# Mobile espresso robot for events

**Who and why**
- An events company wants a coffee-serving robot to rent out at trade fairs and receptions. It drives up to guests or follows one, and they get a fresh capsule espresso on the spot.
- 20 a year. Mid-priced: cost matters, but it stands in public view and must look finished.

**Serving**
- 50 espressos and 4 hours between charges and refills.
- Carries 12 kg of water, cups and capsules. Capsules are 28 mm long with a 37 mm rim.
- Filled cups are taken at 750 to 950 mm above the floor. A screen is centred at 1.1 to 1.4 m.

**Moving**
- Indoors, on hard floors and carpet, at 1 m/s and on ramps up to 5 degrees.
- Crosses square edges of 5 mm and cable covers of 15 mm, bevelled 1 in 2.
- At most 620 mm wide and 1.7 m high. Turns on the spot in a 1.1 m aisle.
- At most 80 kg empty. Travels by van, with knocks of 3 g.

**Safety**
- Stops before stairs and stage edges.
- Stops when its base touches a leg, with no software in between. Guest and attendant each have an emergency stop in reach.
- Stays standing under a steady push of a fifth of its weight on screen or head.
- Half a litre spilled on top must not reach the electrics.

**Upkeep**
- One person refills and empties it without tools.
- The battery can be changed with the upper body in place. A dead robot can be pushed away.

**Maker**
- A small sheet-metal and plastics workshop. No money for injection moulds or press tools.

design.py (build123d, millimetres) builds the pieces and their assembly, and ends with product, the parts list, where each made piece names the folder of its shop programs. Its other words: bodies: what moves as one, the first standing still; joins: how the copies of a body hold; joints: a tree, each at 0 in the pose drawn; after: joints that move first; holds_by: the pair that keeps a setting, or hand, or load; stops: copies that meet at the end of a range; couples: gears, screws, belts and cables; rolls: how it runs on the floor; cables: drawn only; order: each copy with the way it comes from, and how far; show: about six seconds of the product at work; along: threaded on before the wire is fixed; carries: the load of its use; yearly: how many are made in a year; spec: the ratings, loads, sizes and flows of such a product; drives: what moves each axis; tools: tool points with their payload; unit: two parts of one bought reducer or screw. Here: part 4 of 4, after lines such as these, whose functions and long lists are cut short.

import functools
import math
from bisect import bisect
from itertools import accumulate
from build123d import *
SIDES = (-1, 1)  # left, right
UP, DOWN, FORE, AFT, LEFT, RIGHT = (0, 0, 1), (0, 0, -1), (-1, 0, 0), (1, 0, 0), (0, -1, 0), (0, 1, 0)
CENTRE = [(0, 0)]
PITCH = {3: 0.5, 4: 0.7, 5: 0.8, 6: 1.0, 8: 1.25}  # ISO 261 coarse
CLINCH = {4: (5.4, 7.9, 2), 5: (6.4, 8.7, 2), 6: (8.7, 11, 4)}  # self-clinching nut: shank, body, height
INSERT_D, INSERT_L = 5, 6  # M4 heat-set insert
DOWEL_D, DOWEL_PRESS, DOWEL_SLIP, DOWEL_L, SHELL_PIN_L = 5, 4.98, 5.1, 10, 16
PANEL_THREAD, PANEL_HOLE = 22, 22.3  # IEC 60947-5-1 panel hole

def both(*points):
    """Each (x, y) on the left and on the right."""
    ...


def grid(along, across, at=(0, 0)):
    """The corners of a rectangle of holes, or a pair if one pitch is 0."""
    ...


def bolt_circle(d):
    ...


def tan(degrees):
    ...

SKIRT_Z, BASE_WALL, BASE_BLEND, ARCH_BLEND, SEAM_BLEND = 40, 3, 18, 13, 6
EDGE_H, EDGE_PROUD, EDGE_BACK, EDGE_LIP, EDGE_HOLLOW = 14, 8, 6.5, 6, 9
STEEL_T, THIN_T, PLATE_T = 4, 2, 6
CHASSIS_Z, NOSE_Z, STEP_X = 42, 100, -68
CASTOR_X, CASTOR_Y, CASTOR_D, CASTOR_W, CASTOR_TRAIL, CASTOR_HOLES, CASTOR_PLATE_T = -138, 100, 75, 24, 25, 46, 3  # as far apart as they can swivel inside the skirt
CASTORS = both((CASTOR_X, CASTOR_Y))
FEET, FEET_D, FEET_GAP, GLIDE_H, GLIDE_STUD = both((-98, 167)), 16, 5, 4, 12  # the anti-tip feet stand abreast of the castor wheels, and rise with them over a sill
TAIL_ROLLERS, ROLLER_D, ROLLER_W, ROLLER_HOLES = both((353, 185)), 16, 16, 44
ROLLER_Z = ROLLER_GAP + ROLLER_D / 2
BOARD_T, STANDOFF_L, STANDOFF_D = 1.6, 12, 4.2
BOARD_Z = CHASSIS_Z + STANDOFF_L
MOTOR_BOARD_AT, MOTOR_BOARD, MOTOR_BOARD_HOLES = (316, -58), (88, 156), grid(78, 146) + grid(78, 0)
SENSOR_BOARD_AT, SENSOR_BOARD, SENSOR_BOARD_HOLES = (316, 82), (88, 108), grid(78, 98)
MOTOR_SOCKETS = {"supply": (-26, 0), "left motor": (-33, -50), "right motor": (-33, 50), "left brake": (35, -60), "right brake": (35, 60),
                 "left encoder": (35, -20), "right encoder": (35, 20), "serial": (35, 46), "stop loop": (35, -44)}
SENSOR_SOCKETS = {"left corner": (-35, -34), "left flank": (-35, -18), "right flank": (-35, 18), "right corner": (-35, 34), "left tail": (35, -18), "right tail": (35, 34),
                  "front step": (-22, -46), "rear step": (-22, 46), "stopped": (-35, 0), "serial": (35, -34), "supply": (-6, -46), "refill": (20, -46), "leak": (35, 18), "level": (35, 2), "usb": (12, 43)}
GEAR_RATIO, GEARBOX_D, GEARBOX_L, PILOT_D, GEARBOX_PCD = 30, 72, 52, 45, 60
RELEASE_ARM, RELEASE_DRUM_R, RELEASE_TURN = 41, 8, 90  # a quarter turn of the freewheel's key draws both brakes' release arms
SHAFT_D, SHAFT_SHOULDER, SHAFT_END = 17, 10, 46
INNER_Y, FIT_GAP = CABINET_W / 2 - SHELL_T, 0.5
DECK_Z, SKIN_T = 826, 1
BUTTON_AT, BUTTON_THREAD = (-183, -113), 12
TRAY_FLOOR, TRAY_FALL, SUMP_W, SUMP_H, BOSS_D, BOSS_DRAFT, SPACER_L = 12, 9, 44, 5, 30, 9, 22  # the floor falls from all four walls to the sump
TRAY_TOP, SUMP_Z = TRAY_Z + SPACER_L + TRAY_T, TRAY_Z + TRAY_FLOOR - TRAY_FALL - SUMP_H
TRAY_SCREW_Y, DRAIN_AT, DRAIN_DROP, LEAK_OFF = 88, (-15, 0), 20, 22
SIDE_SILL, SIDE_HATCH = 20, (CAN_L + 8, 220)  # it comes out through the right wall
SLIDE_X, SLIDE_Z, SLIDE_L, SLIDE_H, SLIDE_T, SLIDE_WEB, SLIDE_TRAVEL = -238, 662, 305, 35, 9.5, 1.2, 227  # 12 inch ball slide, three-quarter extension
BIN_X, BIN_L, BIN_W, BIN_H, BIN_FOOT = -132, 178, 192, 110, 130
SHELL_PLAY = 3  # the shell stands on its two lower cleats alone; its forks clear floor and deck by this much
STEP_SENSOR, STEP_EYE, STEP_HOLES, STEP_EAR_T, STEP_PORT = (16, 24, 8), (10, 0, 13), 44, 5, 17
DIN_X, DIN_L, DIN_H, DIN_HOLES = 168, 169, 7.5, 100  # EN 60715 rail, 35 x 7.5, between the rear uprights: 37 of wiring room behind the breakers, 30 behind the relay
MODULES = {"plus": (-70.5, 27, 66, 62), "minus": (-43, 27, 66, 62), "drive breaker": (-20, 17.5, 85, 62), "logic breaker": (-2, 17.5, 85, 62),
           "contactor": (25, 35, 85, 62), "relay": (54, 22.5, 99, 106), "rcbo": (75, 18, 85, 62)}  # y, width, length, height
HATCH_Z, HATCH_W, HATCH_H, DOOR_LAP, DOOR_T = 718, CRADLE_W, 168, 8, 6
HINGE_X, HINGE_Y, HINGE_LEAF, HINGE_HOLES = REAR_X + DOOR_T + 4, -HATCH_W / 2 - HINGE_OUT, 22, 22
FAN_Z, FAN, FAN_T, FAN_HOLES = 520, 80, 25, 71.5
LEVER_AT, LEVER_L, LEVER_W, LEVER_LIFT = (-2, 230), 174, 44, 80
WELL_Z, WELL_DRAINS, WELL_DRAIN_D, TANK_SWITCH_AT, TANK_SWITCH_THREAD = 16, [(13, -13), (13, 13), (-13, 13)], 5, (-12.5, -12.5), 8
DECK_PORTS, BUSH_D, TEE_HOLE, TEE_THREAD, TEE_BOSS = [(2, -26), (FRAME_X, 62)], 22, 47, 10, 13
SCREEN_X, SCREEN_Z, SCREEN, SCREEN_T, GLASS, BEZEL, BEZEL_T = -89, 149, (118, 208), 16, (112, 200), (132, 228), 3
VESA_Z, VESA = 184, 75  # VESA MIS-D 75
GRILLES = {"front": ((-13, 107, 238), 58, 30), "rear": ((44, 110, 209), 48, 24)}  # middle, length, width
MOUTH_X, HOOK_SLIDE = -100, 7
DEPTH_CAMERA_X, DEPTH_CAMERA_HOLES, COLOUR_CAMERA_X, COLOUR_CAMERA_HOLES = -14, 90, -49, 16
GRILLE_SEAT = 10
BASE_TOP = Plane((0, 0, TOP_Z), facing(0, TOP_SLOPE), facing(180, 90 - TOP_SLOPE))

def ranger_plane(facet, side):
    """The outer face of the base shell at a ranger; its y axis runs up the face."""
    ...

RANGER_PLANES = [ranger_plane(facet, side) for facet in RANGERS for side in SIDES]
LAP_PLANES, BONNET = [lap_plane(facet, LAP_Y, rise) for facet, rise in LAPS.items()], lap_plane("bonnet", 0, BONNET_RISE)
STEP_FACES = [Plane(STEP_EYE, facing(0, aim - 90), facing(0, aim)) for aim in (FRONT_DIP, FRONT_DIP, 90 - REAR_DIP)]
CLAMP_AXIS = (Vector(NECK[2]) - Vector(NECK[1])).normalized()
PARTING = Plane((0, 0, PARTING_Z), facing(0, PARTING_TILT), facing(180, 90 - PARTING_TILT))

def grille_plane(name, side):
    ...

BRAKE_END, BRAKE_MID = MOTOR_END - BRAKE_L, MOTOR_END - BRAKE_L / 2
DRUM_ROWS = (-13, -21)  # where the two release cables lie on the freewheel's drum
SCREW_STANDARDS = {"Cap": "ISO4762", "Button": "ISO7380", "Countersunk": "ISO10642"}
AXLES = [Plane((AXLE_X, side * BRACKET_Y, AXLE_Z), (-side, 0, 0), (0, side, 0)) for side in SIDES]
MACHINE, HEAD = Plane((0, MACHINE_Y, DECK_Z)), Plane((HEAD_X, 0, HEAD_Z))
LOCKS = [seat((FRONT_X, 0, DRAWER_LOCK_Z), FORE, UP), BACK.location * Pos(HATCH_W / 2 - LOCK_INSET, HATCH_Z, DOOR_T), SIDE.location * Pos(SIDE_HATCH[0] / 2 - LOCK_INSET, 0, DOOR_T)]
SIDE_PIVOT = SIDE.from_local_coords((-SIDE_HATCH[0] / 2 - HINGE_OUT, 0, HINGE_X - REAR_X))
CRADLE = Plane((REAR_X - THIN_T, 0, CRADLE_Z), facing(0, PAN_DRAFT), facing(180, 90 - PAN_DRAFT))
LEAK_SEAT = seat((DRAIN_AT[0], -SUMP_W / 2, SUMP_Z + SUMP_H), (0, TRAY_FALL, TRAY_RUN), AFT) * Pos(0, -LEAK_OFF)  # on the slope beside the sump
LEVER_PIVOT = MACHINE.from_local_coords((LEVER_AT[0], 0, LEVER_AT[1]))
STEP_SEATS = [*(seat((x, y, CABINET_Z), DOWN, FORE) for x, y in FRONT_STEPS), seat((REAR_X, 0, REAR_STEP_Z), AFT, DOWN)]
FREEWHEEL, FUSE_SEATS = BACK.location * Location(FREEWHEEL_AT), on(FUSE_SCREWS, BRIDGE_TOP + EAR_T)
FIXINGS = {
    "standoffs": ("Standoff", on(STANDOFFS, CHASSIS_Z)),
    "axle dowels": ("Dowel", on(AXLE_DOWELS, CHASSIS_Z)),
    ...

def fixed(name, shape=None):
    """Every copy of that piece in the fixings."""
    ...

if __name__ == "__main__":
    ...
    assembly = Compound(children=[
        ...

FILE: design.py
        *fixed("Button screw M4x10"),  # Button screw M4x10
        *fixed("Button screw M4x12"),  # Button screw M4x12
        *fixed("Button screw M4x16"),  # Button screw M4x16
        *fixed("Button screw M6x10"),  # Button screw M6x10
        *fixed("Button screw M6x12"),  # Button screw M6x12
        *fixed("Button screw M6x16"),  # Button screw M6x16
        *fixed("Button screw M6x35"),  # Button screw M6x35
        *fixed("Cap screw M4x25"),  # Cap screw M4x25
        *fixed("Cap screw M4x35"),  # Cap screw M4x35
        *fixed("Cap screw M5x16"),  # Cap screw M5x16
        *fixed("Cap screw M6x16"),  # Cap screw M6x16
        *fixed("Cap screw M6x20"),  # Cap screw M6x20
        *fixed("Cap screw M6x40"),  # Cap screw M6x40
        *fixed("Cap screw M8x20"),  # Cap screw M8x20
        *fixed("Cap screw M8x45"),  # Cap screw M8x45
        *fixed("Countersunk screw M4x12"),  # Countersunk screw M4x12
        *fixed("Countersunk screw M4x25"),  # Countersunk screw M4x25
        *fixed("Countersunk screw M6x16"),  # Countersunk screw M6x16
        *fixed("Countersunk screw M6x20"),  # Countersunk screw M6x20
        *fixed("Countersunk screw M8x20"),  # Countersunk screw M8x20
    ])


# The product


def made(material, finish, *names):
    return {name: {"folder": name.lower().replace(" ", "_"), "material": material, "finish": finish} for name in names}


def bought(what, finish, grams, **more):
    return {"bought": what, "finish": finish, "grams": grams, **more}


def threads(points, m, z0, z1, male=False, pitch=None):
    return [{"male": male, "d": m, "pitch": pitch or PITCH[m], "from": [x, y, z0], "to": [x, y, z1]} for x, y in points]


def panel_thread(z0, z1, male=True):
    return threads(CENTRE, PANEL_THREAD, z0, z1, male, 1)


def copies(name, count, first=1):
    return [f"{name}-{k}" for k in range(first, first + count)]


def named(fixing):
    """The copies of one fixing."""
    piece, places = FIXINGS[fixing]
    earlier = list(FIXINGS.values())[:list(FIXINGS).index(fixing)]
    return copies(piece, len(places), 1 + sum(len(seats) for name, seats in earlier if name == piece))


def put(names, way=UP, travel=300):
    return {"put": [names] if isinstance(names, str) else names, "from": list(way), "travel": travel}


def steer(name, *moves):
    return {"put": [name], "path": [list(move) for move in moves]}


def fit(*fixings, travel=30):
    """Steps that put those fixings in along their own axes."""
    steps = []
    for fixing in fixings:
        ways = {}
        for name, place in zip(named(fixing), FIXINGS[fixing][1]):
            ways.setdefault(tuple(round(v, 6) + 0.0 for v in place.z_axis.direction), []).append(name)
        steps += [put(names, way, travel) for way, names in ways.items()]
    return steps


def group(name, first, *steps):
    return {"group": name, "steps": [{"put": [first]}, *steps]}


def joined(names, to, how):
    return [[name, to, how] for name in names]


def rangers(first):
    return [step for k in range(first, len(RANGER_PLANES) + 1, 2) for step in (put(f"Ranger pod-{k}", RANGER_PLANES[k - 1].z_dir, 40), put(f"Ranger-{k}", -RANGER_PLANES[k - 1].z_dir, 40))]


def gearmotor(k):
    return [f"{part}-{k}" for part in ("Gearbox", "Output shaft", "Shaft seal", "Motor stator", "Motor rotor", "Brake", "Brake release", "Encoder")] + copies("Output bearing", 2, 2 * k - 1) + copies("Rotor bearing", 2, 2 * k - 1)


def cable(d, finish, *corners):
    """Runs straight from corner to corner, and round each at CABLE_BEND diameters."""
    corners = [Vector(corner) for corner in corners]
    ways = [(b - a).normalized() for a, b in zip(corners, corners[1:])]
    through = [(corners[0], ways[0])]
    for corner, before, after in zip(corners[1:], ways, ways[1:]):
        angle = before.get_angle(after)
        tangent = CABLE_BEND * d * tan(angle / 2)
        middle = corner + (after - before).normalized() * tangent * tan(angle / 4)
        through += [(corner - before * tangent, before), (middle, (before + after).normalized()), (corner + after * tangent, after)]
    return {"d": d, "finish": finish, "through": [["frame", list(point), list(way)] for point, way in (*through, (corners[-1], ways[-1]))]}


def release_cable(hand, k, *corners):
    """A Bowden cable from the freewheel's drum to a brake's release arm."""
    drum, arm = (FREEWHEEL * Pos(-RELEASE_DRUM_R, 0, DRUM_ROWS[k])).position, AXLES[k].from_local_coords((4 * SIDES[k], RELEASE_ARM, BRAKE_MID))
    bowden = cable(5, "black plastic", drum, *corners, arm)
    bowden["through"][0][0], bowden["through"][-1][0] = "freewheel", f"{hand} release"
    return bowden


def step_socket(k, pin=0):
    return (STEP_SEATS[k] * STEP_FACES[k].location * Pos(0, pin, -STEP_SENSOR[2])).position


def motor_socket(name, pin=0):
    return Vector(*MOTOR_BOARD_AT, BOARD_Z + BOARD_T) + Vector(MOTOR_SOCKETS[name]) + Vector(0, pin)


def sensor_socket(name):
    return Vector(*SENSOR_BOARD_AT, BOARD_Z + BOARD_T) + Vector(SENSOR_SOCKETS[name])


def ranger_socket(facet, side, pin=0):
    return ranger_plane(facet, side).from_local_coords((side * pin, 0, -15))


def speaker_tags(side):
    return HEAD.origin + grille_plane("front", side).offset(-GRILLE_SEAT - 14).origin


def terminal(module, end, y, z):
    """A wire's entry in the front or rear end of a rail module."""
    return DIN_X + end * MODULES[module][2] / 2, MODULES[module][0] + y, z


CABLE_BEND, FRONT, REAR = 3.6, -1, 1
EDGE_LEADS = [(x, y, SKIRT_Z - EDGE_H / 2) for x, y in both((80, 252))]
PLUS, MINUS, EARTH, MAINS, SHEATHED, DATA, HOSE = "red rubber", "black rubber", "#7fb030 rubber", "orange rubber", "dark grey rubber", "grey rubber", "white rubber"

# The harness, the hoses and the brakes' release cables, from end to end. PLUS, MINUS and EARTH are single cores; the other cables hold all cores of their part
# Plugs, lugs, pole caps, hose clips and the ties between cables aren't drawn
CABLES = {
    "battery plus to fuse": cable(8, PLUS, (90, -125, 186), (110, -125, 186), (152, -143, 174), (170, -143, 174)),
    "fuse to main switch": cable(8, PLUS, (170, -121, 174), (150, -121, 174), (109, -28, 174), (109, -28, 420), (188, -70, 506), (202, -70, 506)),
    "main switch to plus block": cable(8, PLUS, (232, -75, 495), (232, -75, 396), terminal("plus", REAR, -4.5, 396)),
    "battery minus to minus block": cable(8, MINUS, (82, -67, 186), (82, -16, 186), (102, -37, 382), terminal("minus", FRONT, 6, 382)),
    "plus block to inverter": cable(8, PLUS, terminal("plus", FRONT, -4.5, 396), (40, -75, 396)),
    "minus block to inverter": cable(8, MINUS, terminal("minus", FRONT, -7, 396), (40, -50, 396)),
    "plus block to drive breaker": cable(4.5, PLUS, terminal("plus", FRONT, 8.5, 385), (98, -62, 385), (98, -20, 385), terminal("drive breaker", FRONT, 0, 385)),
    "drive breaker to contactor": cable(4.5, PLUS, terminal("drive breaker", REAR, 0, 389), (227, -20, 389), (227, 13, 389), terminal("contactor", REAR, -12, 389)),
    "contactor to motor board": cable(4.5, PLUS, terminal("contactor", FRONT, -6, 362), (105, 19, 362), (105, -13, 214), (290, -54, 165), motor_socket("supply", 4)),
    "minus block to motor board": cable(4.5, MINUS, terminal("minus", FRONT, 8, 362), (118, -35, 362), (118, -18, 327), (118, -18, 215), (290, -62, 164), motor_socket("supply", -4)),
    "plus block to logic breaker": cable(3, PLUS, terminal("plus", REAR, 8.5, 394), (222, -62, 394), (222, -5, 394), terminal("logic breaker", REAR, -3, 394)),
    "logic breaker to converter": cable(3, PLUS, terminal("logic breaker", FRONT, -3, 384), (94, -5, 384), (94, -89, 384), (94, -89, 373)),
    "minus block to converter": cable(3, MINUS, terminal("minus", FRONT, -8, 364), (110, -51, 364), (110, -81, 364)),
    "logic breaker to safety relay": cable(2.5, PLUS, terminal("logic breaker", FRONT, 2, 400), (104, 0, 400), (104, 49, 400), terminal("relay", FRONT, -5, 400)),
    "minus block to safety relay": cable(2.5, MINUS, terminal("minus", REAR, 0, 362), (227, -43, 362), (227, 49, 362), terminal("relay", REAR, -5, 362)),
    "safety relay to contactor coil": cable(4, SHEATHED, terminal("relay", REAR, 5, 378), (233, 59, 378), (233, 30, 378), terminal("contactor", REAR, 5, 378)),
    "safety relay to inverter remote": cable(4, SHEATHED, terminal("relay", FRONT, 5, 366), (101, 59, 366), (62, 10, 366), (40, 10, 366)),
    "safety relay to motor board": cable(4, SHEATHED, terminal("relay", FRONT, -5, 384), (103, 49, 384), (103, 27, 328), (103, 27, 181), (351, -102, 124), motor_socket("stop loop")),
    "safety relay to sensor board": cable(3, DATA, terminal("relay", FRONT, 5, 384), (99, 59, 384), (99, 31, 339), (99, 31, 217), (281, 82, 166), sensor_socket("stopped")),
    "stop button to safety relay": cable(5, SHEATHED, (206, 143, 766), (168, 143, 766), (168, 105, 766), (168, 105, 540), (236, 50, 474), (236, 50, 445), terminal("relay", REAR, -4, 445)),
    "deck stop to stop button": cable(5, SHEATHED, (-50, 152, 782), (-50, 152, 757), (29, 174, 757), (180, 174, 769), (184, 143, 775), (206, 143, 775)),
    "left edge to safety relay": cable(4, SHEATHED, EDGE_LEADS[0], (80, -247, 33), (100, -212, 33), (107, -126, 99), (107, -55, 154), (100, -17, 251), (100, 49, 425),
        terminal("relay", FRONT, -5, 425)),
    "right edge to safety relay": cable(4, SHEATHED, EDGE_LEADS[1], (80, 246, 33), (80, 202, 72), (105, 154, 114), (105, 69, 165), (95, 8, 245), (95, 8, 365), (95, 59, 425),
        terminal("relay", FRONT, 5, 425)),
    "reset button to safety relay": cable(3, SHEATHED, (214, 143, 712), (195, 143, 712), (173, 100, 690), (173, 100, 545), (232, 59, 482), (232, 59, 445), terminal("relay", REAR, 5, 445)),
    "freewheel contact to safety relay": cable(3, SHEATHED, (218, 143, 655), (203, 143, 655), (203, 143, 641), (203, 103, 556), (235, 59, 445), (235, 59, 430), terminal("relay", REAR, 5, 430)),
    "charge socket contact to safety relay": cable(3, SHEATHED, (224, 82, 515), (212, 82, 515), (212, 82, 501), (229, 54, 445), (229, 54, 415), terminal("relay", REAR, 0, 415)),
    "charge socket plus to charge fuse": cable(3, PLUS, (224, 82, 525), (210, 82, 525), (210, 82, 561)),
    "charge fuse to main switch": cable(3, PLUS, (202, 82, 570), (185, 82, 570), (185, -70, 514), (202, -70, 514)),
    "charge socket minus to minus block": cable(3, MINUS, (224, 77, 520), (213, 77, 520), (213, -43, 455), (213, -43, 396), terminal("minus", REAR, 0, 396)),
    "inverter to mains breaker": cable(7, MAINS, (40, 10, 403), (52, 10, 403), (111, 75, 403), terminal("rcbo", FRONT, 0, 403)),
    "mains breaker to brew control": cable(7, MAINS, terminal("rcbo", REAR, 0, 387), (236, 75, 387), (236, 96, 422), (167, 96, 467), (167, 96, 811), (167, 30, 811), (-17, 20, 804),
        (-17, 20, 901)),
    "inverter to earth lug": cable(3.5, EARTH, (40, 9, 386), (56, 9, 386), (150, 58, 498), (162, 101, 538), (162, 101, 785), (162, 120, 802), (100, 120, 802), (29, 100, 802), (29, 100, 817)),
    "canister to refill pump": cable(7, HOSE, (160, -8, 757), (160, -66, 757), (50, -92, 795), (-1, -92, 795)),
    "refill pump to tank tee": cable(7, HOSE, (-1, -110, 804), (112, -110, 804), (112, -64, 804)),

    "tank tee to brew pump": cable(7, HOSE, (112, -20, 804), (112, 8, 804), (68, 8, 799), (3, -69, 798), (3, -69, 850), (23, -49, 850)),
    "brew pump to heater": cable(4, HOSE, (30, -42, 934), (30, -42, 951), (-5, -42, 951), (-5, -42, 916)),
    "heater to brew unit": cable(4, HOSE, (-50, -42, 916), (-50, -42, 981), (-31, -42, 989), (-31, -42, 1007)),
    "tray drain": cable(10, HOSE, (-15, 10, SUMP_Z - DRAIN_DROP), (-15, 25, 549), (-15, 85, 535), (-15, 100, 535)),
    "brew control to heater": cable(6, MAINS, (-36, 16, 901), (-36, 16, 897), (-36, 20, 869), (-36, -12, 869)),
    "heater thermistor to brew control": cable(3, SHEATHED, (-27, -11, 871), (-27, 18, 871), (-27, 18, 901)),
    "brew control to brew pump": cable(5, MAINS, (4, 18, 901), (4, 18, 868), (11, -4, 868), (15, -12, 868), (15, -19.3, 868)),
    "brew button to brew control": cable(4, SHEATHED, (-183, -113, 806), (-183, -113, 786), (-183, 24, 816), (-19, 24, 806), (-19, 29, 850), (-6, 22, 860), (-6, 22, 901)),
    "brew control earth to brew unit": cable(3.5, EARTH, (18, 18, 960), (38, 18, 960), (37, -42, 983), (-24, -42, 983), (-24, -42, 1007)),
    "computer to brew control": cable(4, DATA, (-96, 29, 380), (-91, 29, 380), (-28, 29, 425), (145, -80, 425), (169, -80, 425), (169, -103, 462), (169, -103, 798), (169, 14, 798), (-17, 14, 798),
        (-13, 14, 837), (12, 22, 846), (12, 22, 901)),
    "level sensor to sensor board": cable(3, DATA, (51, -66, 938), (51, -83, 938), (6, -73, 938), (6, -74, 798), (164, -74, 798), (164, -97, 798), (164, -97, 475), (114, -15, 387),
        (114, -15, 215), (351, 84, 144), sensor_socket("level")),
    "converter to computer": cable(4, SHEATHED, (72, -89, 373), (72, -89, 425), (-41, 34, 425), (-90, 34, 380), (-96, 34, 380)),
    "converter to sensor board": cable(4, SHEATHED, (110, -89, 373), (110, -89, 403), (117, -9, 403), (117, -9, 209), (310, 36, 159), sensor_socket("supply")),
    "computer to screen": cable(5, DATA, (-96, 42, 380), (-89, 42, 380), (-5, 42, 454), (118, -40, 454), (237, -121, 454), (237, -158, 454), (237, -158, 527), (116, -154, 675), (116, -136, 835),
        (203, -128, 909), (290, -54, 1036), (290, -54, 1230), (227, -54, 1230)),
    "converter to screen": cable(4, SHEATHED, (96, -112, 373), (96, -112, 447), (134, -119, 447), (235, -111, 447), (243, -141, 447), (243, -141, 545), (110, -142, 728), (110, -142, 832),
        (205, -133, 910), (296, -57, 1042), (295, -54, 1245), (227, -54, 1245)),
    "converter to fan": cable(4, SHEATHED, (105, -89, 373), (105, -89, 415), (166, -38, 495), (223, -38, 495)),
    "converter to first light": cable(4, SHEATHED, (84, -112, 373), (84, -112, 459), (155, -123, 453), (164, -105, 461), (164, -103, 814), (164, -66, 814), (-3, -59, 811), (-2, -84, 850),
        (44, -84, 850), (44, -115, 846)),
    "first light to second": cable(4, SHEATHED, (44, -115, 858), (44, -95, 858), (-98, -95, 840), (-98, -115, 840)),
    "first light to third": cable(4, SHEATHED, (50, -115, 978), (50, 31, 978)),
    "third light to fourth": cable(4, SHEATHED, (44, 31, 840), (44, 12, 840), (-98, 12, 840), (-98, 31, 840)),
    "computer to depth camera": cable(4, DATA, (-96, 71, 380), (-45, 71, 380), (115, 71, 447), (172, 71, 447), (236, 110, 447), (236, 140, 447), (236, 140, 557), (115, 140, 712), (115, 140, 839),
        (160, 140, 869), (295, 51, 1081), (290, 66, 1324), (290, 66, 1428)),
    "computer to colour camera": cable(4, DATA, (-96, 66, 380), (-53, 66, 380), (107, 66, 453), (221, 98, 453), (240, 98, 451), (240, 145, 451), (242, 134, 511), (112, 134, 705), (112, 134, 794),
        (194, 130, 936), (303, 54, 1086), (324, 0, 1414), (264, 0, 1414)),
    "computer to laser scanner": cable(4, DATA, (-96, 42, 364), (-68, 42, 364), (-68, 42, 322), (-90, 0, 322), (-149, 0, 322)),
    "computer to sensor board": cable(4, DATA, (-96, 47, 355), (-34, 47, 355), (62, 13, 355), (116, 13, 213), (159, 13, 213), (328, 125, 151), sensor_socket("usb")),
    "left speaker": cable(4, SHEATHED, (227, -54, 1300), (304, -54, 1300), (304, -81, 1332), speaker_tags(-1)),
    "right speaker": cable(4, SHEATHED, (227, 54, 1300), (305, 54, 1300), (304, 81, 1332), speaker_tags(1)),
    "sensor board to motor board": cable(3, DATA, sensor_socket("serial"), (351, 48, 88), (351, -12, 88), motor_socket("serial")),
    "leak sensor to sensor board": cable(3, DATA, (LEAK_SEAT * Pos(0, 0, 11)).position, (-15, -88, 612), (-15, -137, 612), (-15, -137, 575), (67, -49, 425), (121, 0, 217), (351, 100, 150),
        sensor_socket("leak")),
    "sensor board to tank switch": cable(4, SHEATHED, sensor_socket("refill"), (336, 36, 139), (110, 0, 170), (110, 13, 393), (170, -85, 487), (170, -97, 509), (170, -97, 780), (150, -65, 785),
        (99, -57, 785), (99, -57, 814)),
    "tank switch to refill pump": cable(4, SHEATHED, (99, -52, 814), (99, -52, 778), (20, -101, 775), (-36, -101, 764), (-36, -101, 783)),
    "left motor": cable(6, SHEATHED, (248, -68, 100), (278, -68, 100), (283, -108, 97), motor_socket("left motor")),
    "left brake": cable(3.5, SHEATHED, (235, -46, 100), (300, -46, 100), (335, -118, 100), (351, -118, 85), motor_socket("left brake")),
    "left encoder": cable(3.5, DATA, (225, -21, 100), (238, -21, 100), (351, -45, 94), (351, -78, 94), motor_socket("left encoder")),
    "right motor": cable(6, SHEATHED, (248, 68, 100), (283, 68, 100), (283, -8, 100), motor_socket("right motor")),
    "right brake": cable(3.5, SHEATHED, (235, 46, 100), (278, 46, 100), (278, 2, 90), (351, 2, 90), motor_socket("right brake")),
    "right encoder": cable(3.5, DATA, (225, 21, 100), (270, 21, 100), (270, -38, 105), (351, -38, 105), motor_socket("right encoder")),
    "left nose ranger": cable(3, DATA, ranger_socket("nose", -1), (-205, -60, 113), (-185, -98, 113), ranger_socket("corner", -1, 3)),
    "left corner ranger": cable(3, DATA, ranger_socket("corner", -1, -3), (-183, -105, 113), (-70, -55, 190), (110, 11, 190), (110, 11, 107), (281, 12, 89), (281, 48, 89),
        sensor_socket("left corner")),
    "left flank ranger": cable(3, DATA, ranger_socket("flank", -1), (15, -167, 110), (167, -166, 85), (167, -32, 85), (281, 64, 85), sensor_socket("left flank")),
    "left tail ranger": cable(3, DATA, ranger_socket("tail", -1), (334, -195, 109), (356, -153, 104), (351, 64, 111), sensor_socket("left tail")),
    "left step sensor": cable(4, DATA, step_socket(0), (-179, -142, 425), (-179, 133, 425), step_socket(1, -2.5)),
    "right nose ranger": cable(3, DATA, ranger_socket("nose", 1), (-205, 60, 113), (-185, 98, 113), ranger_socket("corner", 1, 3)),
    "right corner ranger": cable(3, DATA, ranger_socket("corner", 1, -3), (-184, 108, 113), (-162, 155, 114), (115, 155, 107), (121, 141, 61), (209, 141, 61), (281, 116, 85),
        sensor_socket("right corner")),
    "right flank ranger": cable(3, DATA, ranger_socket("flank", 1), (12, 175, 112), (110, 175, 56), (282, 175, 56), (281, 100, 87), sensor_socket("right flank")),
    "right tail ranger": cable(3, DATA, ranger_socket("tail", 1), (336, 195, 109), (351, 116, 109), sensor_socket("right tail")),
    "right step sensor": cable(4, DATA, step_socket(1, 2.5), (-165, 137, 395), (-142, 117, 395), (-56, 42, 395), (10, 42, 345), (16, 42, 345)),
    "tilt sensor to sensor board": cable(4, DATA, (32, 42, 349), (32, 42, 364), (72, 18, 364), (113, 18, 195), (294, 36, 166), sensor_socket("front step")),
    "rear step sensor": cable(4, DATA, step_socket(2), (227, 0, 589), (185, 0, 589), (93, 0, 485), (93, 0, 435), (136, 0, 180), (294, 128, 180), sensor_socket("rear step")),
    "left brake release": release_cable("left", 0, (237, 135, 626), (237, 105, 570), (108, 23, 490), (108, 23, 256), (132, -40, 141)),
    "right brake release": release_cable("right", 1, (229, 135, 625), (180, 93, 572), (121, 14, 490), (121, 14, 231), (138, 40, 141)),
}

HANDS = ((1, "left", LEFT), (2, "right", RIGHT))
STEP_HOLDERS = [*copies("Step holder", 2), "Rear step holder-1"]
GEARMOTOR = "brushed DC motor 24 V 120 W 3000 rpm with planetary gearbox 30:1, spring-applied brake 1 N m with cable release, and encoder 500 lines"
WHEEL, CASTOR = "drive wheel 200 x 50, polyurethane on aluminium", "swivel castor 75 mm, plate 60 x 60, double ball race, 60 kg"
LOCK, HINGE, BREWER = "quarter-turn cam lock M22, 20 across flats", "torque hinge 40 mm, stop at 100 degrees", "capsule brew unit 19 bar with over-centre toggle lever"
ROLLER, SLIDE = "low rigid castor 16 mm, steel wheel, 60 kg", "ball-bearing drawer slide 305 mm, travel 227 mm, with end stops, 35 kg a pair"
TWIN_CONTROL = "key-operated quarter-turn control for two Bowden cables, M22, 20 across flats, with detent and break contact"
WHITE, WHITE_PAINT, BLACK, GREY_PAINT, LIT = "#f2f0ea plastic", "#f2f0ea paint", "black plastic", "dark grey paint", "clear #1e78ff"

product = {
    "name": "Coffee-serving robot",
    "yearly": 20,
    "pieces": {
        **made("mild steel S235", GREY_PAINT, "Chassis", "Motor bracket", "Axle bridge", "Battery tray", "Battery strap"),
        **made("steel C45", "zinc steel", "Wheel hub"),
        **made("aluminium 6061-T6", "aluminium", "Front pillar", "Rear pillar", "Tip foot", "Front post", "Middle post", "Rear post", "Panel post", "Cabinet floor", "Deck plate", "Clamp saddle", "Clamp cap", "Waste ring"),
        **made("aluminium 6063-T6", "aluminium", "Front upright", "Rear upright", "Cross rail"),
        **made("aluminium 6061-T4", WHITE_PAINT, "Left tube", "Right tube", "Neck stay", "Neck foot"),
        **made("aluminium 5052-H32", "#77787c paint", "Front cover", "Rear cover"),
        **made("aluminium 5052-H32", WHITE_PAINT, "Rear panel", "Breaker cover", "Left guard", "Right guard"),
        **made("aluminium 5052-H32", "black paint", "Machine frame", "Camera mast"),
        **made("aluminium 5052-H32", "aluminium", "Drawer carrier", "Drawer runner", "Can wall", "Panel angle", "Screen bracket"),
        **made("stainless steel 304", "stainless steel", "Front deck", "Rear deck"),
        **made("ABS", WHITE, "Left shell", "Right shell", "Seam lap", "Bonnet lap", "Cabinet shell", "Cleat", "Fork cleat", "Drawer front", "Service door", "Side door", "Spill tray", "Canister cradle"),
        **made("copolyester", WHITE, "Drip cup"),
        **made("ABS", BLACK, "Front grille", "Rear grille"),
        **made("ABS", "#4a5060 plastic", "Screen bezel"),
        **made("PA12", WHITE_PAINT, "Head", "Head cap", "Ranger pod"),
        **made("PA12", "#55565a paint", "Visor"),
        **made("PA12", BLACK, "Conduit", "Waste chute", "Step holder", "Rear step holder"),
        **made("PA12", "#1e78ff plastic", "Vent cowl"),
        **made("copolyester", "clear", "Overflow pipe"),
        **made("acetal (POM)", "white plastic", "Cup peg", "Tank seat"),
        **made("acrylic", LIT, "Case wall", "Case back"),
        **made("copolyester", LIT, "Case lid", "Capsule chute"),
        **made("acrylic", "clear", "Hood", "Hood end"),
        **made("acrylic", "#26244e plastic", "Side panel"),
        **made("acrylic", BLACK, "Visor pane"),
        **made("foam", "black rubber", "Battery pad", "Camera baffle"),
        **made("foam", "light grey rubber", "Case gasket"),
        **made("FR4", "green plastic", "Motor board", "Sensor board"),
        "Gearbox": bought(GEARMOTOR, "steel", 620, threads=threads(bolt_circle(GEARBOX_PCD), 6, 0, -15)),
        "Output shaft": bought(GEARMOTOR, "steel", 380, threads=threads(CENTRE, 6, SHAFT_END, SHAFT_END - 18)),
        "Output bearing": bought(GEARMOTOR, "steel", 39),
        "Shaft seal": bought(GEARMOTOR, "black rubber", 5),
        "Motor stator": bought(GEARMOTOR, "black paint", 900),
        "Motor rotor": bought(GEARMOTOR, "copper", 600),
        "Rotor bearing": bought(GEARMOTOR, "steel", 12),
        "Brake": bought(GEARMOTOR, "zinc steel", 310),
        "Brake release": bought(GEARMOTOR, "zinc steel", 40),
        "Encoder": bought(GEARMOTOR, BLACK, 30),
        "Key": bought("parallel key DIN 6885 A 5 x 5 x 25", "steel", 5),
        "Wheel rim": bought(WHEEL, "aluminium", 780),
        "Tyre": bought(WHEEL, "dark grey rubber", 500),
        "Castor plate": bought(CASTOR, "zinc steel", 120),
        "Castor fork": bought(CASTOR, "zinc steel", 130),
        "Castor wheel": bought(CASTOR, "grey plastic", 100),
        "Roller fork": bought(ROLLER, "zinc steel", 45),
        "Tail roller": bought(ROLLER, "zinc steel", 22),
        "Glide": bought("screw-in nylon glide 16 mm with steel stud M6", BLACK, 5, threads=threads(CENTRE, 6, 0, GLIDE_STUD, True)),
        **{f"{hand.title()} edge": bought("four-wire safety contact edge 24 V, ISO 13856-2, 14 mm, trips at 25 N, made to length", "black rubber", 160, material="rubber EPDM") for _, hand, _ in HANDS},
        "Battery": bought("LiFePO4 battery pack 25.6 V 40 Ah, 100 A, with protection board and thermistor", "#23406e plastic", 11000),
        "Main fuse": bought("bolt-down fuse 80 A 32 V in covered holder", BLACK, 90),
        "Inverter": bought("sine inverter 24 V to 230 V 1500 W with fan and remote input", "#2c5aa0 paint", 3300),
        "Computer": bought("fanless mini computer 19 V 45 W", GREY_PAINT, 700),
        "Converter": bought("DC-DC converter 24 V to 19 V 3 A and 12 V 3 A", "aluminium", 220),
        "Laser scanner": bought("laser scanner 360 degrees, USB, 5 V 2.5 W", BLACK, 190),
        "Ranger": bought("ultrasonic distance sensor SRF08, I2C, 5 V", BLACK, 11),
        "Step sensor": bought("time-of-flight distance module, 4 x 4 zones over 45 degrees, 60 Hz, addressable I2C, 5 V 0.5 W", BLACK, 5),
        "Tilt sensor": bought("two-axis tilt sensor, I2C, 5 V, self-adhesive", BLACK, 8),
        "Leak sensor": bought("water leak sensor 5 V, self-adhesive", "white plastic", 12),
        "Level sensor": bought("flat capacitive level sensor 5 V, range set to 15 mm, self-adhesive", BLACK, 10),
        "DIN rail": bought("mounting rail EN 60715 35 x 7.5, cut to length", "zinc steel", 80),
        "Bus block": bought("distribution block 125 A, rail clip", "grey plastic", 130),
        "Drive breaker": bought("circuit breaker 32 A DC, rail clip", "light grey plastic", 110),
        "Logic breaker": bought("circuit breaker 10 A DC, rail clip", "light grey plastic", 110),
        "Contactor": bought("two-pole contactor 40 A, coil 24 V, rail clip", "dark grey plastic", 350),
        "Safety relay": bought("two-channel safety relay 24 V with cross-fault detection, monitored reset, three safety contacts 6 A and a signal contact, rail clip", "yellow plastic", 170),
        "Mains breaker": bought("residual-current breaker 230 V 10 A 30 mA, one module wide, rail clip", "light grey plastic", 200),
        "Fan": bought("fan 80 x 25 with filter, 12 V 1.5 W", BLACK, 80, threads=threads(grid(FAN_HOLES, FAN_HOLES), 4, 0, FAN_T)),
        "Main switch": bought("battery isolator switch 100 A, neck M22, 20 across flats", BLACK, 140, threads=panel_thread(-THIN_T, 10)),
        "Charge socket": bought("touch-proof keyed charging socket 30 V 16 A, with a break contact that the plug opens", BLACK, 25, threads=panel_thread(0, -14)),
        "Stop button": bought("latching emergency stop button 22 mm, two break contacts", "red plastic", 45, threads=panel_thread(0, -14)),
        "Reset button": bought("flush push button 22 mm, one make contact", "blue plastic", 30, threads=panel_thread(0, -14)),
        "Charge fuse": bought("fuse 10 x 38, 12 A DC, in panel holder 22 mm", BLACK, 35, threads=panel_thread(0, -14)),
        "Freewheel case": bought(TWIN_CONTROL, BLACK, 50, threads=panel_thread(-THIN_T, 8)),
        "Freewheel drum": bought(TWIN_CONTROL, "zinc steel", 35),
        "Slide rail": bought(SLIDE, "zinc steel", 150),
        "Slide arm": bought(SLIDE, "zinc steel", 100),
        "Brew button": bought("sealed push button 12 mm, 5 V", "chrome", 10, threads=threads(CENTRE, BUTTON_THREAD, 0, -12, True, 1)),
        "Earth lug": bought("ring terminal M4 with toothed washer", "brass", 2),
        "Grommet": bought("cable grommet 20 mm", "black rubber", 2, material="rubber"),
        "Cable bush": bought("snap-in cable bush 22 mm with 8 mm collar", BLACK, 2, material="PA6"),
        "Cable clip": bought("snap-in cable clip with releasable tie, for slot 8", BLACK, 2, material="PA6"),
        "Lock body": bought(LOCK, "chrome", 30, threads=panel_thread(0, -16)),
        "Lock plug": bought(LOCK, "chrome", 20),
        "Lock cam": bought(LOCK, "zinc steel", 12),
        "Side cam": bought(LOCK, "zinc steel", 12),
        "Hinge block": bought(HINGE, "white plastic", 18),
        "Hinge leaf": bought(HINGE, "white plastic", 10),
        "Screen": bought("open-frame touch screen 9 inch, 12 V 6 W, VESA 75", "#e2f6ff plastic", 420, threads=threads(grid(VESA, VESA, (0, VESA_Z - SCREEN_Z)), 4, -SCREEN_T, 8 - SCREEN_T)),
        "Depth camera": bought("structured-light depth camera, USB, 5 V 2.4 W", BLACK, 250, threads=threads(grid(0, DEPTH_CAMERA_HOLES), 3, 0, 8)),
        "Colour camera": bought("wide-angle camera, USB, 5 V 1 W", BLACK, 30, threads=threads(grid(0, COLOUR_CAMERA_HOLES), 3, 0, -8)),
        "Speaker": bought("oval loudspeaker 58 x 30, 4 ohm 2 W, with adhesive gasket", BLACK, 22),
        "Brew unit": bought(BREWER, "chrome", 650),
        "Brew lever": bought(BREWER, "chrome", 120),
        "Heater block": bought("flow heater block 230 V 1200 W with thermistor, thermostat and thermal fuse, on an insulating foot", "aluminium", 480),
        "Brew pump": bought("solenoid piston pump 230 V 48 W 19 bar with check valve", "dark red plastic", 450),
        "Brew control": bought("enclosed coffee machine controller 230 V with heater triac, pump relay and isolated serial port", BLACK, 110),
        "Light strip": bought("blue LED strip 12 V 1.5 W, self-adhesive", "#19e6ff plastic", 6),
        "Refill pump": bought("diaphragm pump 12 V 5 W with check valve, food grade", BLACK, 130),
        "Hose tee": bought("tank coupling tee M10 x 1 with valve pin, barbs for 4 mm hose", "stainless steel", 30, threads=threads(CENTRE, TEE_THREAD, -TEE_BOSS, 7, True, 1)),
        "Water tank": bought("water tank 1.3 l with foot valve, seal and 14 mm standpipe socket", "clear", 210, material="copolyester"),
        "Tank lid": bought("tank lid 100 mm", "#9a9cc0 plastic", 45, material="PP"),
        "Tank switch": bought("sealed plunger switch M8 x 1, make contact 12 V 1 A, 1 N", "stainless steel", 8, threads=threads(CENTRE, TANK_SWITCH_THREAD, 0, WELL_Z - 1, True, 1)),
        "Tray drain": bought("drain elbow M22 x 1 with gasket and push-in port for 10 mm hose", "white plastic", 6, material="PP", threads=panel_thread(0, -12)),
        "Water canister": bought("water canister 3 l with handle, suction cap and dry-break coupling", "white plastic", 260, material="HDPE"),
        "Waste can": bought("waste-water can 3 l with handle, vented cap and dry-break coupling", "grey plastic", 260, material="HDPE"),
        "Waste bin": bought("food tub 3 l", "dark grey plastic", 190, material="PP"),
        "Cup stack": bought("stack of ten paper espresso cups", "white plastic", 30, material="card", prop=True),
        "Standoff": {"bought": f"STANDOFF M3x{STANDOFF_L}"},
        "Dowel": {"bought": f"ISO2338 {DOWEL_D}x{DOWEL_L}"},
        "Shell pin": {"bought": f"ISO2338 {DOWEL_D}x{SHELL_PIN_L}"},
        "Spacer": bought(f"aluminium spacer 6.4 x 18 x {SPACER_L}", "aluminium", 13),
        "Nut": {"bought": "ISO4032 M4"},
        "Washer": bought("thick washer 6.4 x 17 x 3, DIN 7349", "zinc steel", 5),
        "Small washer": {"bought": "ISO7089 M4"},
        "Frame washer": {"bought": "ISO7089 M8"},
        "End washer": bought("large washer 6.6 x 22 x 2, ISO 7094", "zinc steel", 5),
        "Slot nut": bought("slot nut M6 for slot 8", "zinc steel", 12, threads=threads(CENTRE, 6, -0.8, -8.2)),
        "Panel nut": bought("panel nut M22 x 1", "zinc steel", 10, threads=panel_thread(0, 5, False)),
        "Insert": {"bought": f"INSERT M4x{INSERT_L}"},
        **{f"Clinch nut M{m}": {"bought": f"CLINCH M{m}"} for m in CLINCH},
        **{name: {"bought": f"{SCREW_STANDARDS[name.split()[0]]} {name.split()[2]}"} for name, _ in FIXINGS.values() if "screw" in name},
    },
    "bodies": {
        "frame": ["Chassis-1"],
        **{f"{hand} wheel": [f"{part}-{k}" for part in ("Output shaft", "Key", "Wheel hub", "Wheel rim", "Tyre", "End washer")] + [named("hubs")[k - 1]] + named("wheels")[4 * k - 4:4 * k] for k, hand, _ in HANDS},
        **{f"{hand} rotor": [f"Motor rotor-{k}"] for k, hand, _ in HANDS},
        **{f"{hand} fork": [f"Castor fork-{k}"] for k, hand, _ in HANDS},
        **{f"{hand} castor": [f"Castor wheel-{k}"] for k, hand, _ in HANDS},
        **{f"{hand} roller": [f"Tail roller-{k}"] for k, hand, _ in HANDS},
        **{f"{hand} release": [f"Brake release-{k}"] for k, hand, _ in HANDS},
        "freewheel": ["Freewheel drum-1"],
        "lever": ["Brew lever-1"],
        "drawer": ["Drawer carrier-1", "Drawer front-1", "Waste bin-1", "Lock body-1", *named("drawer lock"), *copies("Slide arm", 2), *named("carrier nuts"), *named("carrier")],
        "drawer cam": ["Lock plug-1", "Lock cam-1"],
        "door": ["Service door-1", *copies("Hinge leaf", 2), "Lock body-2", *named("door lock"), *named("door inserts"), *named("door leaves")],
        "door cam": ["Lock plug-2", "Lock cam-2"],
        "side door": ["Side door-1", *copies("Hinge leaf", 2, 3), "Lock body-3", *named("side lock"), *named("side inserts"), *named("side leaves")],
        "side cam": ["Lock plug-3", "Side cam-1"],
    },
    "joins": [
        *joined(named("standoffs") + named("axle dowels") + named("chassis nuts"), "Chassis-1", "press"),
        *[join for k, hand, _ in HANDS for join in joined(named(f"{hand} bracket nuts"), f"Motor bracket-{k}", "press")],
        *joined(named("neck dowels"), "Axle bridge-1", "press"),
        *joined(named("panel nuts"), "Rear panel-1", "press"),
        *joined(named("floor pins"), "Cabinet floor-1", "press"),
        *joined(named("deck pins"), "Deck plate-1", "press"),
        *[join for k, hand, _ in HANDS for join in joined(named(f"{hand} angle nuts"), f"Panel angle-{k}", "press")],
        *joined(named("carrier nuts"), "Drawer carrier-1", "press"),
        *[join for k, hand, _ in HANDS for join in joined(named(f"{hand} runner nuts"), f"Drawer runner-{k}", "press")],
        *[join for k, hand, _ in HANDS for join in joined(named(f"{hand} frame nuts"), f"Machine frame-{k}", "press")],
        *joined(named("mast nuts"), "Camera mast-1", "press"),
        # The knurled inserts are melted in
        *[[insert, lap, "press"] for insert, lap in zip(named("lap inserts"), copies("Seam lap", 2))],
        *joined(named("door inserts"), "Service door-1", "press"),
        *joined(named("side inserts"), "Side door-1", "press"),
        *joined(named("shell inserts"), "Cabinet shell-1", "press"),
        *joined(named("bonnet inserts"), "Bonnet lap-1", "press"),
        *joined(named("head inserts"), "Head-1", "press"),
        *[[insert, cleat, "press"] for insert, cleat in zip(named("cleat inserts") + named("hood inserts"), copies("Cleat", 6))],
        *[[tube, other, "weld"] for tube in ("Left tube-1", "Right tube-1") for other in ("Neck foot-1", "Neck stay-1")],  # TIG, in a jig
        *joined(copies("Cable bush", 2), "Deck plate-1", "snap"),  # bedded in sealant
        *[join for k, _, _ in HANDS for join in joined(copies("Cable clip", 6)[k - 1::2], f"Rear upright-{k}", "snap")],
        ["Cable bush-3", "Cabinet floor-1", "snap"],
        ["Grommet-1", "Left tube-1", "snap"],
        ["Grommet-2", "Right tube-1", "snap"],
        *joined(copies("Ranger pod", 8)[::2] + copies("Seam lap", 2) + ["Bonnet lap-1"], "Left shell-1", "glue"),
        *joined(copies("Ranger pod", 8)[1::2], "Right shell-1", "glue"),
        *[[f"Ranger-{k}", f"Ranger pod-{k}", "glue"] for k in range(1, 9)],
        *[[f"Step sensor-{k}", holder, "glue"] for k, holder in enumerate(STEP_HOLDERS, 1)],
        *[[f"{hand.title()} edge-1", f"{hand.title()} shell-1", "glue"] for _, hand, _ in HANDS],
        ["Tilt sensor-1", "Cabinet floor-1", "glue"],
        *joined(copies("Spacer", 4), "Spill tray-1", "glue"),  # bedded in sealant
        *joined([*copies("Vent cowl", 4), "Case lid-1"], "Case back-1", "glue"),
        ["Overflow pipe-1", "Water tank-1", "glue"],
        ["Battery pad-1", "Battery-1", "glue"],
        ["Camera baffle-1", "Depth camera-1", "glue"],
        ["Case gasket-1", "Front deck-1", "glue"],
        ["Level sensor-1", "Case back-1", "glue"],
        ["Leak sensor-1", "Spill tray-1", "glue"],
        *joined(copies("Cleat", 4) + copies("Fork cleat", 4), "Cabinet shell-1", "glue"),  # set by a template from the shell's lower edge
        *joined([*copies("Bus block", 2), "Drive breaker-1", "Logic breaker-1", "Contactor-1", "Safety relay-1", "Mains breaker-1"], "DIN rail-1", "snap"),
        *joined(["Front deck-1", "Rear deck-1", "Waste chute-1"], "Deck plate-1", "glue"),
        *joined(["Waste ring-1", "Drip cup-1"], "Front deck-1", "glue"),  # bedded in sealant
        ["Drawer front-1", "Drawer carrier-1", "glue"],
        *joined(["Case back-1", "Case lid-1", *copies("Side panel", 2), *copies("Light strip", 4)], "Case wall-1", "glue"),
        *joined(["Capsule chute-1", "Hood end-1", *copies("Cleat", 2, 5)], "Case lid-1", "glue"),
        *joined([*copies("Front grille", 2), *copies("Rear grille", 2), *copies("Speaker", 2)], "Head-1", "glue"),
        ["Screen bezel-1", "Screen-1", "glue"],
        ["Visor-1", "Head cap-1", "glue"],
        ["Visor pane-1", "Visor-1", "glue"],
        ["Waste bin-1", "Drawer carrier-1", "rests"],
        ["Waste can-1", "Cabinet floor-1", "rests"],
        ["Water canister-1", "Canister cradle-1", "rests"],
        ["Water tank-1", "Tank seat-1", "rests"],
        ["Tank lid-1", "Water tank-1", "rests"],
        ["Cup stack-1", "Rear deck-1", "rests"],
    ],
    # The lever's stops and toggle, and the stops, detents and friction of locks, hinges, brake releases and freewheel, lie inside the bought units.
    "joints": [
        *[{"name": f"{hand} {part}", "type": "hinge", "on": "frame", "moves": f"{hand} {part}", "at": AXLES[k - 1].origin, "axis": LEFT} for k, hand, _ in HANDS for part in ("wheel", "rotor")],
        *[{"name": f"{hand} swivel", "type": "hinge", "on": "frame", "moves": f"{hand} fork", "at": (*CASTORS[k - 1], NOSE_Z - 10), "axis": UP} for k, hand, _ in HANDS],
        *[{"name": f"{hand} castor", "type": "hinge", "on": f"{hand} fork", "moves": f"{hand} castor", "at": (CASTOR_X + CASTOR_TRAIL, CASTORS[k - 1][1], CASTOR_D / 2), "axis": LEFT} for k, hand, _ in HANDS],
        *[{"name": f"{hand} roller", "type": "hinge", "on": "frame", "moves": f"{hand} roller", "at": (*TAIL_ROLLERS[k - 1], ROLLER_Z), "axis": LEFT} for k, hand, _ in HANDS],
        *[{"name": f"{hand} release", "type": "hinge", "on": "frame", "moves": f"{hand} release", "at": AXLES[k - 1].offset(BRAKE_MID).origin, "axis": LEFT, "range": [0, 18]} for k, hand, _ in HANDS],
        {"name": "freewheel", "type": "hinge", "on": "frame", "moves": "freewheel", "at": FREEWHEEL.position, "axis": FORE, "range": [0, RELEASE_TURN], "holds_by": ["Freewheel case-1", "Freewheel drum-1"]},
        {"name": "brew lever", "type": "hinge", "on": "frame", "moves": "lever", "at": LEVER_PIVOT, "axis": RIGHT, "range": [0, LEVER_LIFT], "holds_by": ["Brew unit-1", "Brew lever-1"]},
        {"name": "drawer", "type": "slide", "on": "frame", "moves": "drawer", "at": (BIN_X, 0, SLIDE_Z), "axis": FORE, "range": [0, SLIDE_TRAVEL], "after": {"drawer lock": 90}},
        {"name": "drawer lock", "type": "hinge", "on": "drawer", "moves": "drawer cam", "at": LOCKS[0].position, "axis": FORE, "range": [0, 90], "holds_by": ["Lock body-1", "Lock plug-1"]},
        {"name": "door", "type": "hinge", "on": "frame", "moves": "door", "at": (HINGE_X, HINGE_Y, HATCH_Z), "axis": DOWN, "range": [0, 100], "after": {"door lock": 90}, "holds_by": ["Hinge block-1", "Hinge leaf-1"]},
        {"name": "door lock", "type": "hinge", "on": "door", "moves": "door cam", "at": LOCKS[1].position, "axis": AFT, "range": [0, 90], "holds_by": ["Lock body-2", "Lock plug-2"]},
        {"name": "side door", "type": "hinge", "on": "frame", "moves": "side door", "at": SIDE_PIVOT, "axis": DOWN, "range": [0, 100], "after": {"side lock": 90}, "holds_by": ["Hinge block-3", "Hinge leaf-3"]},
        {"name": "side lock", "type": "hinge", "on": "side door", "moves": "side cam", "at": LOCKS[2].position, "axis": RIGHT, "range": [0, 90], "holds_by": ["Lock body-3", "Lock plug-3"]},
    ],
    "stops": [
        {"joint": "door", "at": 0, "between": ["Service door-1", "Rear panel-1"]},
        {"joint": "side door", "at": 0, "between": ["Side door-1", "Cabinet shell-1"]},
        *[{"joint": "drawer", "at": end, "between": ["Slide arm-1", "Slide rail-1"]} for end in (0, SLIDE_TRAVEL)],
    ],
    "couples": [
        *[{"follows": f"{hand} rotor", "drive": f"{hand} wheel", "ratio": GEAR_RATIO, "between": [f"Motor rotor-{k}", f"Output shaft-{k}"], "unit": True} for k, hand, _ in HANDS],
        *[{"follows": f"{hand} release", "drive": "freewheel", "ratio": RELEASE_DRUM_R / RELEASE_ARM, "cable": True} for _, hand, _ in HANDS],
    ],
    # Full speed is for a clear, level floor. The controller holds 0.3 m/s within a metre of anyone, astern, on any slope over 1 degree, which the tilt sensor reads,
    # and before the sills and crests that the step sensors see. Loaded, with 0.1 s of delay, it stops from 1.05 m/s in 430 mm, or 600 on a wet floor (grip 0.3);
    # from 0.3 m/s down 5 degrees in 85, or 210 wet.
    "drives": [{"joint": f"{hand} wheel", "by": [f"Motor stator-{k}", f"Motor rotor-{k}"], "rated": 9, "peak": 18, "speed": 600, "brake": True} for k, hand, _ in HANDS],
    "rolls": {"along": FORE, "wheels": [[f"{hand} {joint}", f"{piece}-{k}"] for k, hand, _ in HANDS for joint, piece in (("wheel", "Tyre"), ("castor", "Castor wheel"))]},
    "tools": [{"on": "Deck plate-1", "at": (0, 0, DECK_Z), "payload_kg": 12}],
    "carries": [{"on": ["Deck plate-1"], "newtons": 120}],
    # Rails:
    #   24 V main, 80 A: battery, main fuse, main switch, bus blocks; 16 mm2.
    #   24 V drive, 32 A: drive breaker, contactor, motor board; 4 mm2. Both motors draw 25 A at their peak.
    #   24 V logic, 10 A: logic breaker to converter and safety relay; 1.5 mm2.
    #   Charge, 8 A for 5 hours: charge socket, charge fuse, the battery's side of the main switch, so it charges switched off; 1.5 mm2.
    #   19 V 3 A: converter to computer. 12 V 3 A: converter to screen, fan, lights and sensor board.
    #   5 V 1 A: a regulator on each board; 12 V 1 A: one more for the gate drivers. 5 V 0.9 A: each USB port of the computer.
    #   230 V 6.5 A: inverter, mains breaker, brew control; three cores. Deck plate and brew unit have earth wires of their own.
    #     The heater draws 54 A from the battery, so the computer frees it only at a stand, "computer to brew control".
    # Part, driver or input, cable:
    #   motors: the motor board's two bridges, "left motor", "right motor"
    #   brakes: its two coil switches, "left brake", "right brake"; without power, the freewheel's key, "left brake release", "right brake release"
    #   encoders: its counter inputs, "left encoder", "right encoder"
    #   rangers: the sensor board's first I2C bus, the eight "ranger" cables
    #   step sensors: its second I2C bus, the three "step sensor" cables; the tilt sensor lies on the same bus, "tilt sensor to sensor board"
    #   leak sensor: its input, "leak sensor to sensor board"; once it is wet, refilling and brewing stop
    #   refill pump: its coil switch, in series with the tank switch, "sensor board to tank switch", "tank switch to refill pump"; the level sensor stops it, "level sensor to sensor board"
    #   scanner, cameras, touch screen: the computer's USB ports, their "computer to" cables; speakers: the screen's amplifier, "left speaker", "right speaker"
    #   heater, thermistor, brew pump, brew button: the brew control's triac, relay and inputs, the "brew control" cables
    #   fan: the 12 V rail, "converter to fan"
    #   stop buttons: in series in both channels of the safety relay, "stop button to safety relay", "deck stop to stop button". The freewheel's key and
    #     the charger's plug break the same loop, by the two "contact" cables. The relay drops the contactor, cuts the brake coils and the gate drivers,
    #     "safety relay to motor board", opens the inverter's remote input, and tells the computer, "safety relay to sensor board".
    #   contact edges: both channels run through the two conductors of each, "left edge to safety relay", "right edge to safety relay". A touch shorts the channels
    #     and a cut lead opens one; either drops the relay, with no program in between.
    #   reset button: the relay closes again only when it is pressed, "reset button to safety relay"
    "cables": list(CABLES.values()),
    "order": [
        {"put": ["Chassis-1"]},
        *fit("standoffs", "axle dowels", "chassis nuts"),
        *[put([f"Castor {part}-{k}" for part in ("plate", "fork", "wheel")], DOWN, 110) for k, _, _ in HANDS],
        *[put([f"Roller fork-{k}", f"Tail roller-{k}"], DOWN, 40) for k, _, _ in HANDS],
        *fit("castors", "tail rollers"),
        put(copies("Tip foot", 2), DOWN, 110),
        put(copies("Glide", 2), DOWN, 30),
        *fit("feet"),
        *[step for k, hand, out in HANDS for step in (
            group(f"{hand} drive", f"Motor bracket-{k}", *fit(f"{hand} bracket nuts"), put(gearmotor(k), -Vector(out), 100), *fit(f"{hand} gearbox"),
                  put(f"Key-{k}", AXLES[k - 1].x_dir, 70), put(f"Wheel hub-{k}", out, 60)),
            put(f"@{hand} drive"),
            put([f"Wheel rim-{k}", f"Tyre-{k}"], out, 80),
        )],
        *fit("brackets", "hub washers", "hubs", "wheels"),
        put([f"{piece}-{k}" for piece in ("Front pillar", "Front post", "Middle post", "Rear post") for k in (1, 2)]),
        *fit("front pillars", "posts"),
        put("Battery tray-1"),
        *fit("battery tray"),
        group("pack", "Battery-1", put("Battery pad-1"), put("Battery strap-1")),
        put("@pack", LEFT, 450),
        *fit("battery strap"),
        group("bridge", "Axle bridge-1", *fit("neck dowels"), put("Main fuse-1"), *fit("fuse washers", "fuse"), put(copies("Rear pillar", 2)), *fit("rear pillars")),
        put("@bridge"),
        put(["Motor board-1", "Sensor board-1"]),
        *fit("bridge", "boards"),
        group("left skirt", "Left shell-1", *rangers(1), *[put(f"Seam lap-{k}", -plane.z_dir, 40) for k, plane in enumerate(LAP_PLANES, 1)],
              put("Bonnet lap-1", -BONNET.z_dir, 40), *fit("lap inserts", "bonnet inserts"), put("Left edge-1", DOWN, 40)),
        put("@left skirt", LEFT),
        group("right skirt", "Right shell-1", *rangers(2), put("Right edge-1", DOWN, 40)),
        put("@right skirt", RIGHT),
        *fit("laps", "bonnet"),
        group("neck", "Neck foot-1", put("Left tube-1"), put("Neck stay-1", RIGHT), put("Right tube-1", RIGHT), put("Grommet-1", RIGHT, 40), put("Grommet-2", LEFT, 40)),
        put("@neck"),
        *fit("neck foot", travel=200),
        steer("Front cover-1", (0, 0, 170), (-600, 0, 0)),
        put("Rear cover-1", BASE_TOP.x_dir),
        *fit("covers"),
        *[group(f"step {k}", holder, put(f"Step sensor-{k}", (place * face.location).z_axis.direction, 30)) for k, (holder, place, face) in enumerate(zip(STEP_HOLDERS, STEP_SEATS, STEP_FACES), 1)],
        group("frame", "Cabinet floor-1", *fit("floor pins"), put(copies("Front upright", 2) + copies("Rear upright", 2) + copies("Panel post", 2)), put(["Left guard-1", "Right guard-1"]),
              put("Laser scanner-1", DOWN), put("@step 1", DOWN), put("@step 2", DOWN), *fit("uprights", "panel posts", "guards", "scanner washers", "scanner", "front steps")),
        put("@frame", FORE, 600),
        *fit("floor"),
        put(["Conduit-1", "Cable bush-3", "Inverter-1", "Computer-1", "DIN rail-1", "Tilt sensor-1", "Can wall-1"], UP, 490),
        put("Converter-1", LEFT, 150),
        *fit("floor units", "can wall", travel=200),
        put([*copies("Bus block", 2), "Drive breaker-1", "Logic breaker-1", "Contactor-1", "Mains breaker-1"], UP, 100),
        put("Safety relay-1", UP, 100),
        put(named("upright nuts")),
        *[group(f"rail {k}", f"Cross rail-{k}", put(named("tray nuts")[2 * k - 2], LEFT, 100), put(named("tray nuts")[2 * k - 1], RIGHT, 100)) for k in (1, 2)],
        put("@rail 2", FORE, 400),
        put("@rail 1", FORE),
        *[steer(f"Clamp saddle-{k}", CLAMP_AXIS * -90, Vector(out) * -60, (150, 0, 0)) for k, _, out in HANDS],
        *[put(f"Clamp cap-{k}", out, 80) for k, _, out in HANDS],
        *fit("rail washers", "frame washers", "front rail", "rear rail", "saddles", "clamps", travel=55),
        put(copies("Cable clip", 6), AFT, 100),
        group("tray", "Spill tray-1", put(["Tray drain-1", "Leak sensor-1"]), put(copies("Spacer", 4), DOWN, 40), *fit("drain")),
        steer("@tray", (0, 0, 8), (-80, 0, 0), (0, 0, 24), (-350, 0, 0)),
        *[step for k, hand, out in HANDS for step in (
            group(f"{hand} runner", f"Drawer runner-{k}", *fit(f"{hand} runner nuts"), put([f"Slide rail-{k}", f"Slide arm-{k}"], -Vector(out), 40), *fit(f"{hand} slide")),
            put(f"@{hand} runner"),
        )],
        *fit("tray"),
        group("deck", "Deck plate-1", *fit("deck pins"), put(["Waste chute-1", "Refill pump-1", "Earth lug-1"], DOWN), *fit("refill washers", "refill pump")),
        put("@deck", FORE, 600),
        *[step for k, hand, _ in HANDS for step in (group(f"{hand} angle", f"Panel angle-{k}", *fit(f"{hand} angle nuts")), put(f"@{hand} angle", AFT))],
        *fit("deck", "angles"),
        group("drawer", "Drawer carrier-1", *fit("carrier nuts"), put("Drawer front-1", FORE), put(["Lock body-1", "Lock plug-1"], FORE), *fit("drawer lock"), put("Lock cam-1", AFT), put("Waste bin-1")),
        put("@drawer", FORE),
        *fit("carrier"),
        group("door", "Service door-1", *fit("door inserts"), *[put([f"Hinge leaf-{k}", f"Hinge block-{k}"], AFT) for k in (1, 2)], *fit("door leaves"),
              put(["Lock body-2", "Lock plug-2"], AFT), *fit("door lock")),
        group("back", "Rear panel-1", *fit("panel nuts"), put(["Fan-1", "Main switch-1"], FORE, 80), put(["Freewheel case-1", "Freewheel drum-1"], FORE, 80),
              put(["Charge socket-1", "Charge fuse-1", "Stop button-1", "Reset button-1"], AFT, 80), *fit("fan", "controls", travel=60), put("@step 3", AFT), *fit("rear step")),
        put("Canister cradle-1", CRADLE.x_dir),
        put("@back", AFT),
        put("Breaker cover-1", AFT),
        *fit("panel foot", "panel head", "breaker cover", "cradle"),
        *[steer(named(fixing)[k - 1], (-15, 0, 0), (0, 0, 60), Vector(out) * -60, (100, 0, 0)) for fixing in ("cradle washers", "cradle nuts") for k, _, out in HANDS],
        steer("Water canister-1", (0, 0, 33), (300, 0, 0)),
        put("@door", AFT),
        *fit("hinge blocks"),
        steer("Lock cam-2", (-20, 0, 0), (0, 0, -35), (0, 200, 0)),
        steer("Front deck-1", (0, 0, 6), (-500, 0, 0)),
        put("Rear deck-1", AFT),
        put("Stop button-2", UP, 80),
        *fit("deck stop", travel=60),
        group("shell", "Cabinet shell-1", *[put((copies("Cleat", 4) + copies("Fork cleat", 4))[k - 1::2], -Vector(out), 40) for k, _, out in HANDS], *fit("cleat inserts", "shell inserts")),
        steer("@shell", (-12, 0, 0), (0, 0, SHELL_PLAY / 2), (-600, 0, 0)),
        *fit("lower cleats", "cleat washers", "rear cleats"),
        steer("Waste can-1", (0, 0, SIDE_SILL - PLATE_T + 1), (0, 200, 0)),

        group("side door", "Side door-1", *fit("side inserts"), *[put([f"Hinge leaf-{k}", f"Hinge block-{k}"], RIGHT) for k in (3, 4)], *fit("side leaves"),
              put(["Lock body-3", "Lock plug-3"], RIGHT), *fit("side lock"), put("Side cam-1", LEFT)),
        steer("@side door", (0, FIT_GAP, 0), (15, 0, 0), (0, 100, 0)),
        *fit("side blocks"),
        put([*copies("Cable bush", 2), "Waste ring-1", "Drip cup-1", "Brew button-1", "Heater block-1", "Brew pump-1", "Cup peg-1", "Case gasket-1"], UP, 60),
        group("seat", "Tank seat-1", put(["Hose tee-1", "Tank switch-1"], DOWN, 50)),
        put("@seat", UP, 60),
        *fit("heater and pump", "tank seat", "cup peg", travel=45),
        group("left frame", "Machine frame-1", *fit("left frame nuts")),
        put("@left frame"),
        group("right frame", "Machine frame-2", *fit("right frame nuts"), put("Brew control-1", RIGHT), *fit("brew control")),
        put("@right frame"),
        *fit("machine frame"),
        group("case", "Case wall-1", put(copies("Light strip", 4)), put("Case back-1", AFT), put("Side panel-1", LEFT), put("Side panel-2", RIGHT), put("Level sensor-1", FORE, 40),
              put(copies("Vent cowl", 4), AFT), put("Case lid-1"), put(["Capsule chute-1", *copies("Cleat", 2, 5)]), *fit("hood inserts")),
        put("@case"),
        put(["Brew unit-1", "Brew lever-1"]),
        *fit("brew unit"),
        put("Hood-1", FORE),
        put("Hood end-1"),
        *fit("hood"),
        group("head", "Head-1", *fit("head inserts"), *[put(f"{name.title()} grille-{k}", grille_plane(name, side).z_dir, 30) for name in GRILLES for k, side in enumerate(SIDES, 1)],
              *[steer(f"Speaker-{k}", grille_plane("front", side).z_dir * -50, (0, 0, 120)) for k, side in enumerate(SIDES, 1)]),
        put("@head"),
        group("mast", "Camera mast-1", *fit("mast nuts"), put("Depth camera-1"), put("Colour camera-1", FORE), *fit("cameras"), put("Camera baffle-1", FORE)),
        put("@mast"),
        *fit("neck bolts", travel=150),
        group("display", "Screen-1", put("Screen bracket-1", AFT), *fit("screen")),
        put("@display", FORE),
        *fit("screen foot"),
        put("Screen bezel-1", FORE),
        group("cap", "Head cap-1", put("Visor-1", FORE), steer("Visor pane-1", (50, 0, 0), (0, 0, -150))),
        steer("@cap", PARTING.x_dir * HOOK_SLIDE, PARTING.z_dir * 300),
        *fit("cap", travel=80),
        group("tank", "Water tank-1", put("Overflow pipe-1")),
        put("@tank"),
        put("Tank lid-1", UP, 60),
        steer("Cup stack-1", (0, 0, 30), (0, 40, 0), (-100, 60, 0)),
    ],
    "show": [
        {"move": {"roll": 600}, "seconds": 2},
        {"move": {"brew lever": LEVER_LIFT}, "seconds": 0.8},
        {"move": {"brew lever": 0}, "seconds": 0.8},
        {"light": True, "seconds": 1},
        {"move": {"roll": 0}, "seconds": 2},
    ],
    "spec": {"grams": 63000, "volts": 25.6, "run_hours": 4, "hot": {"Heater block-1": 95}},
}
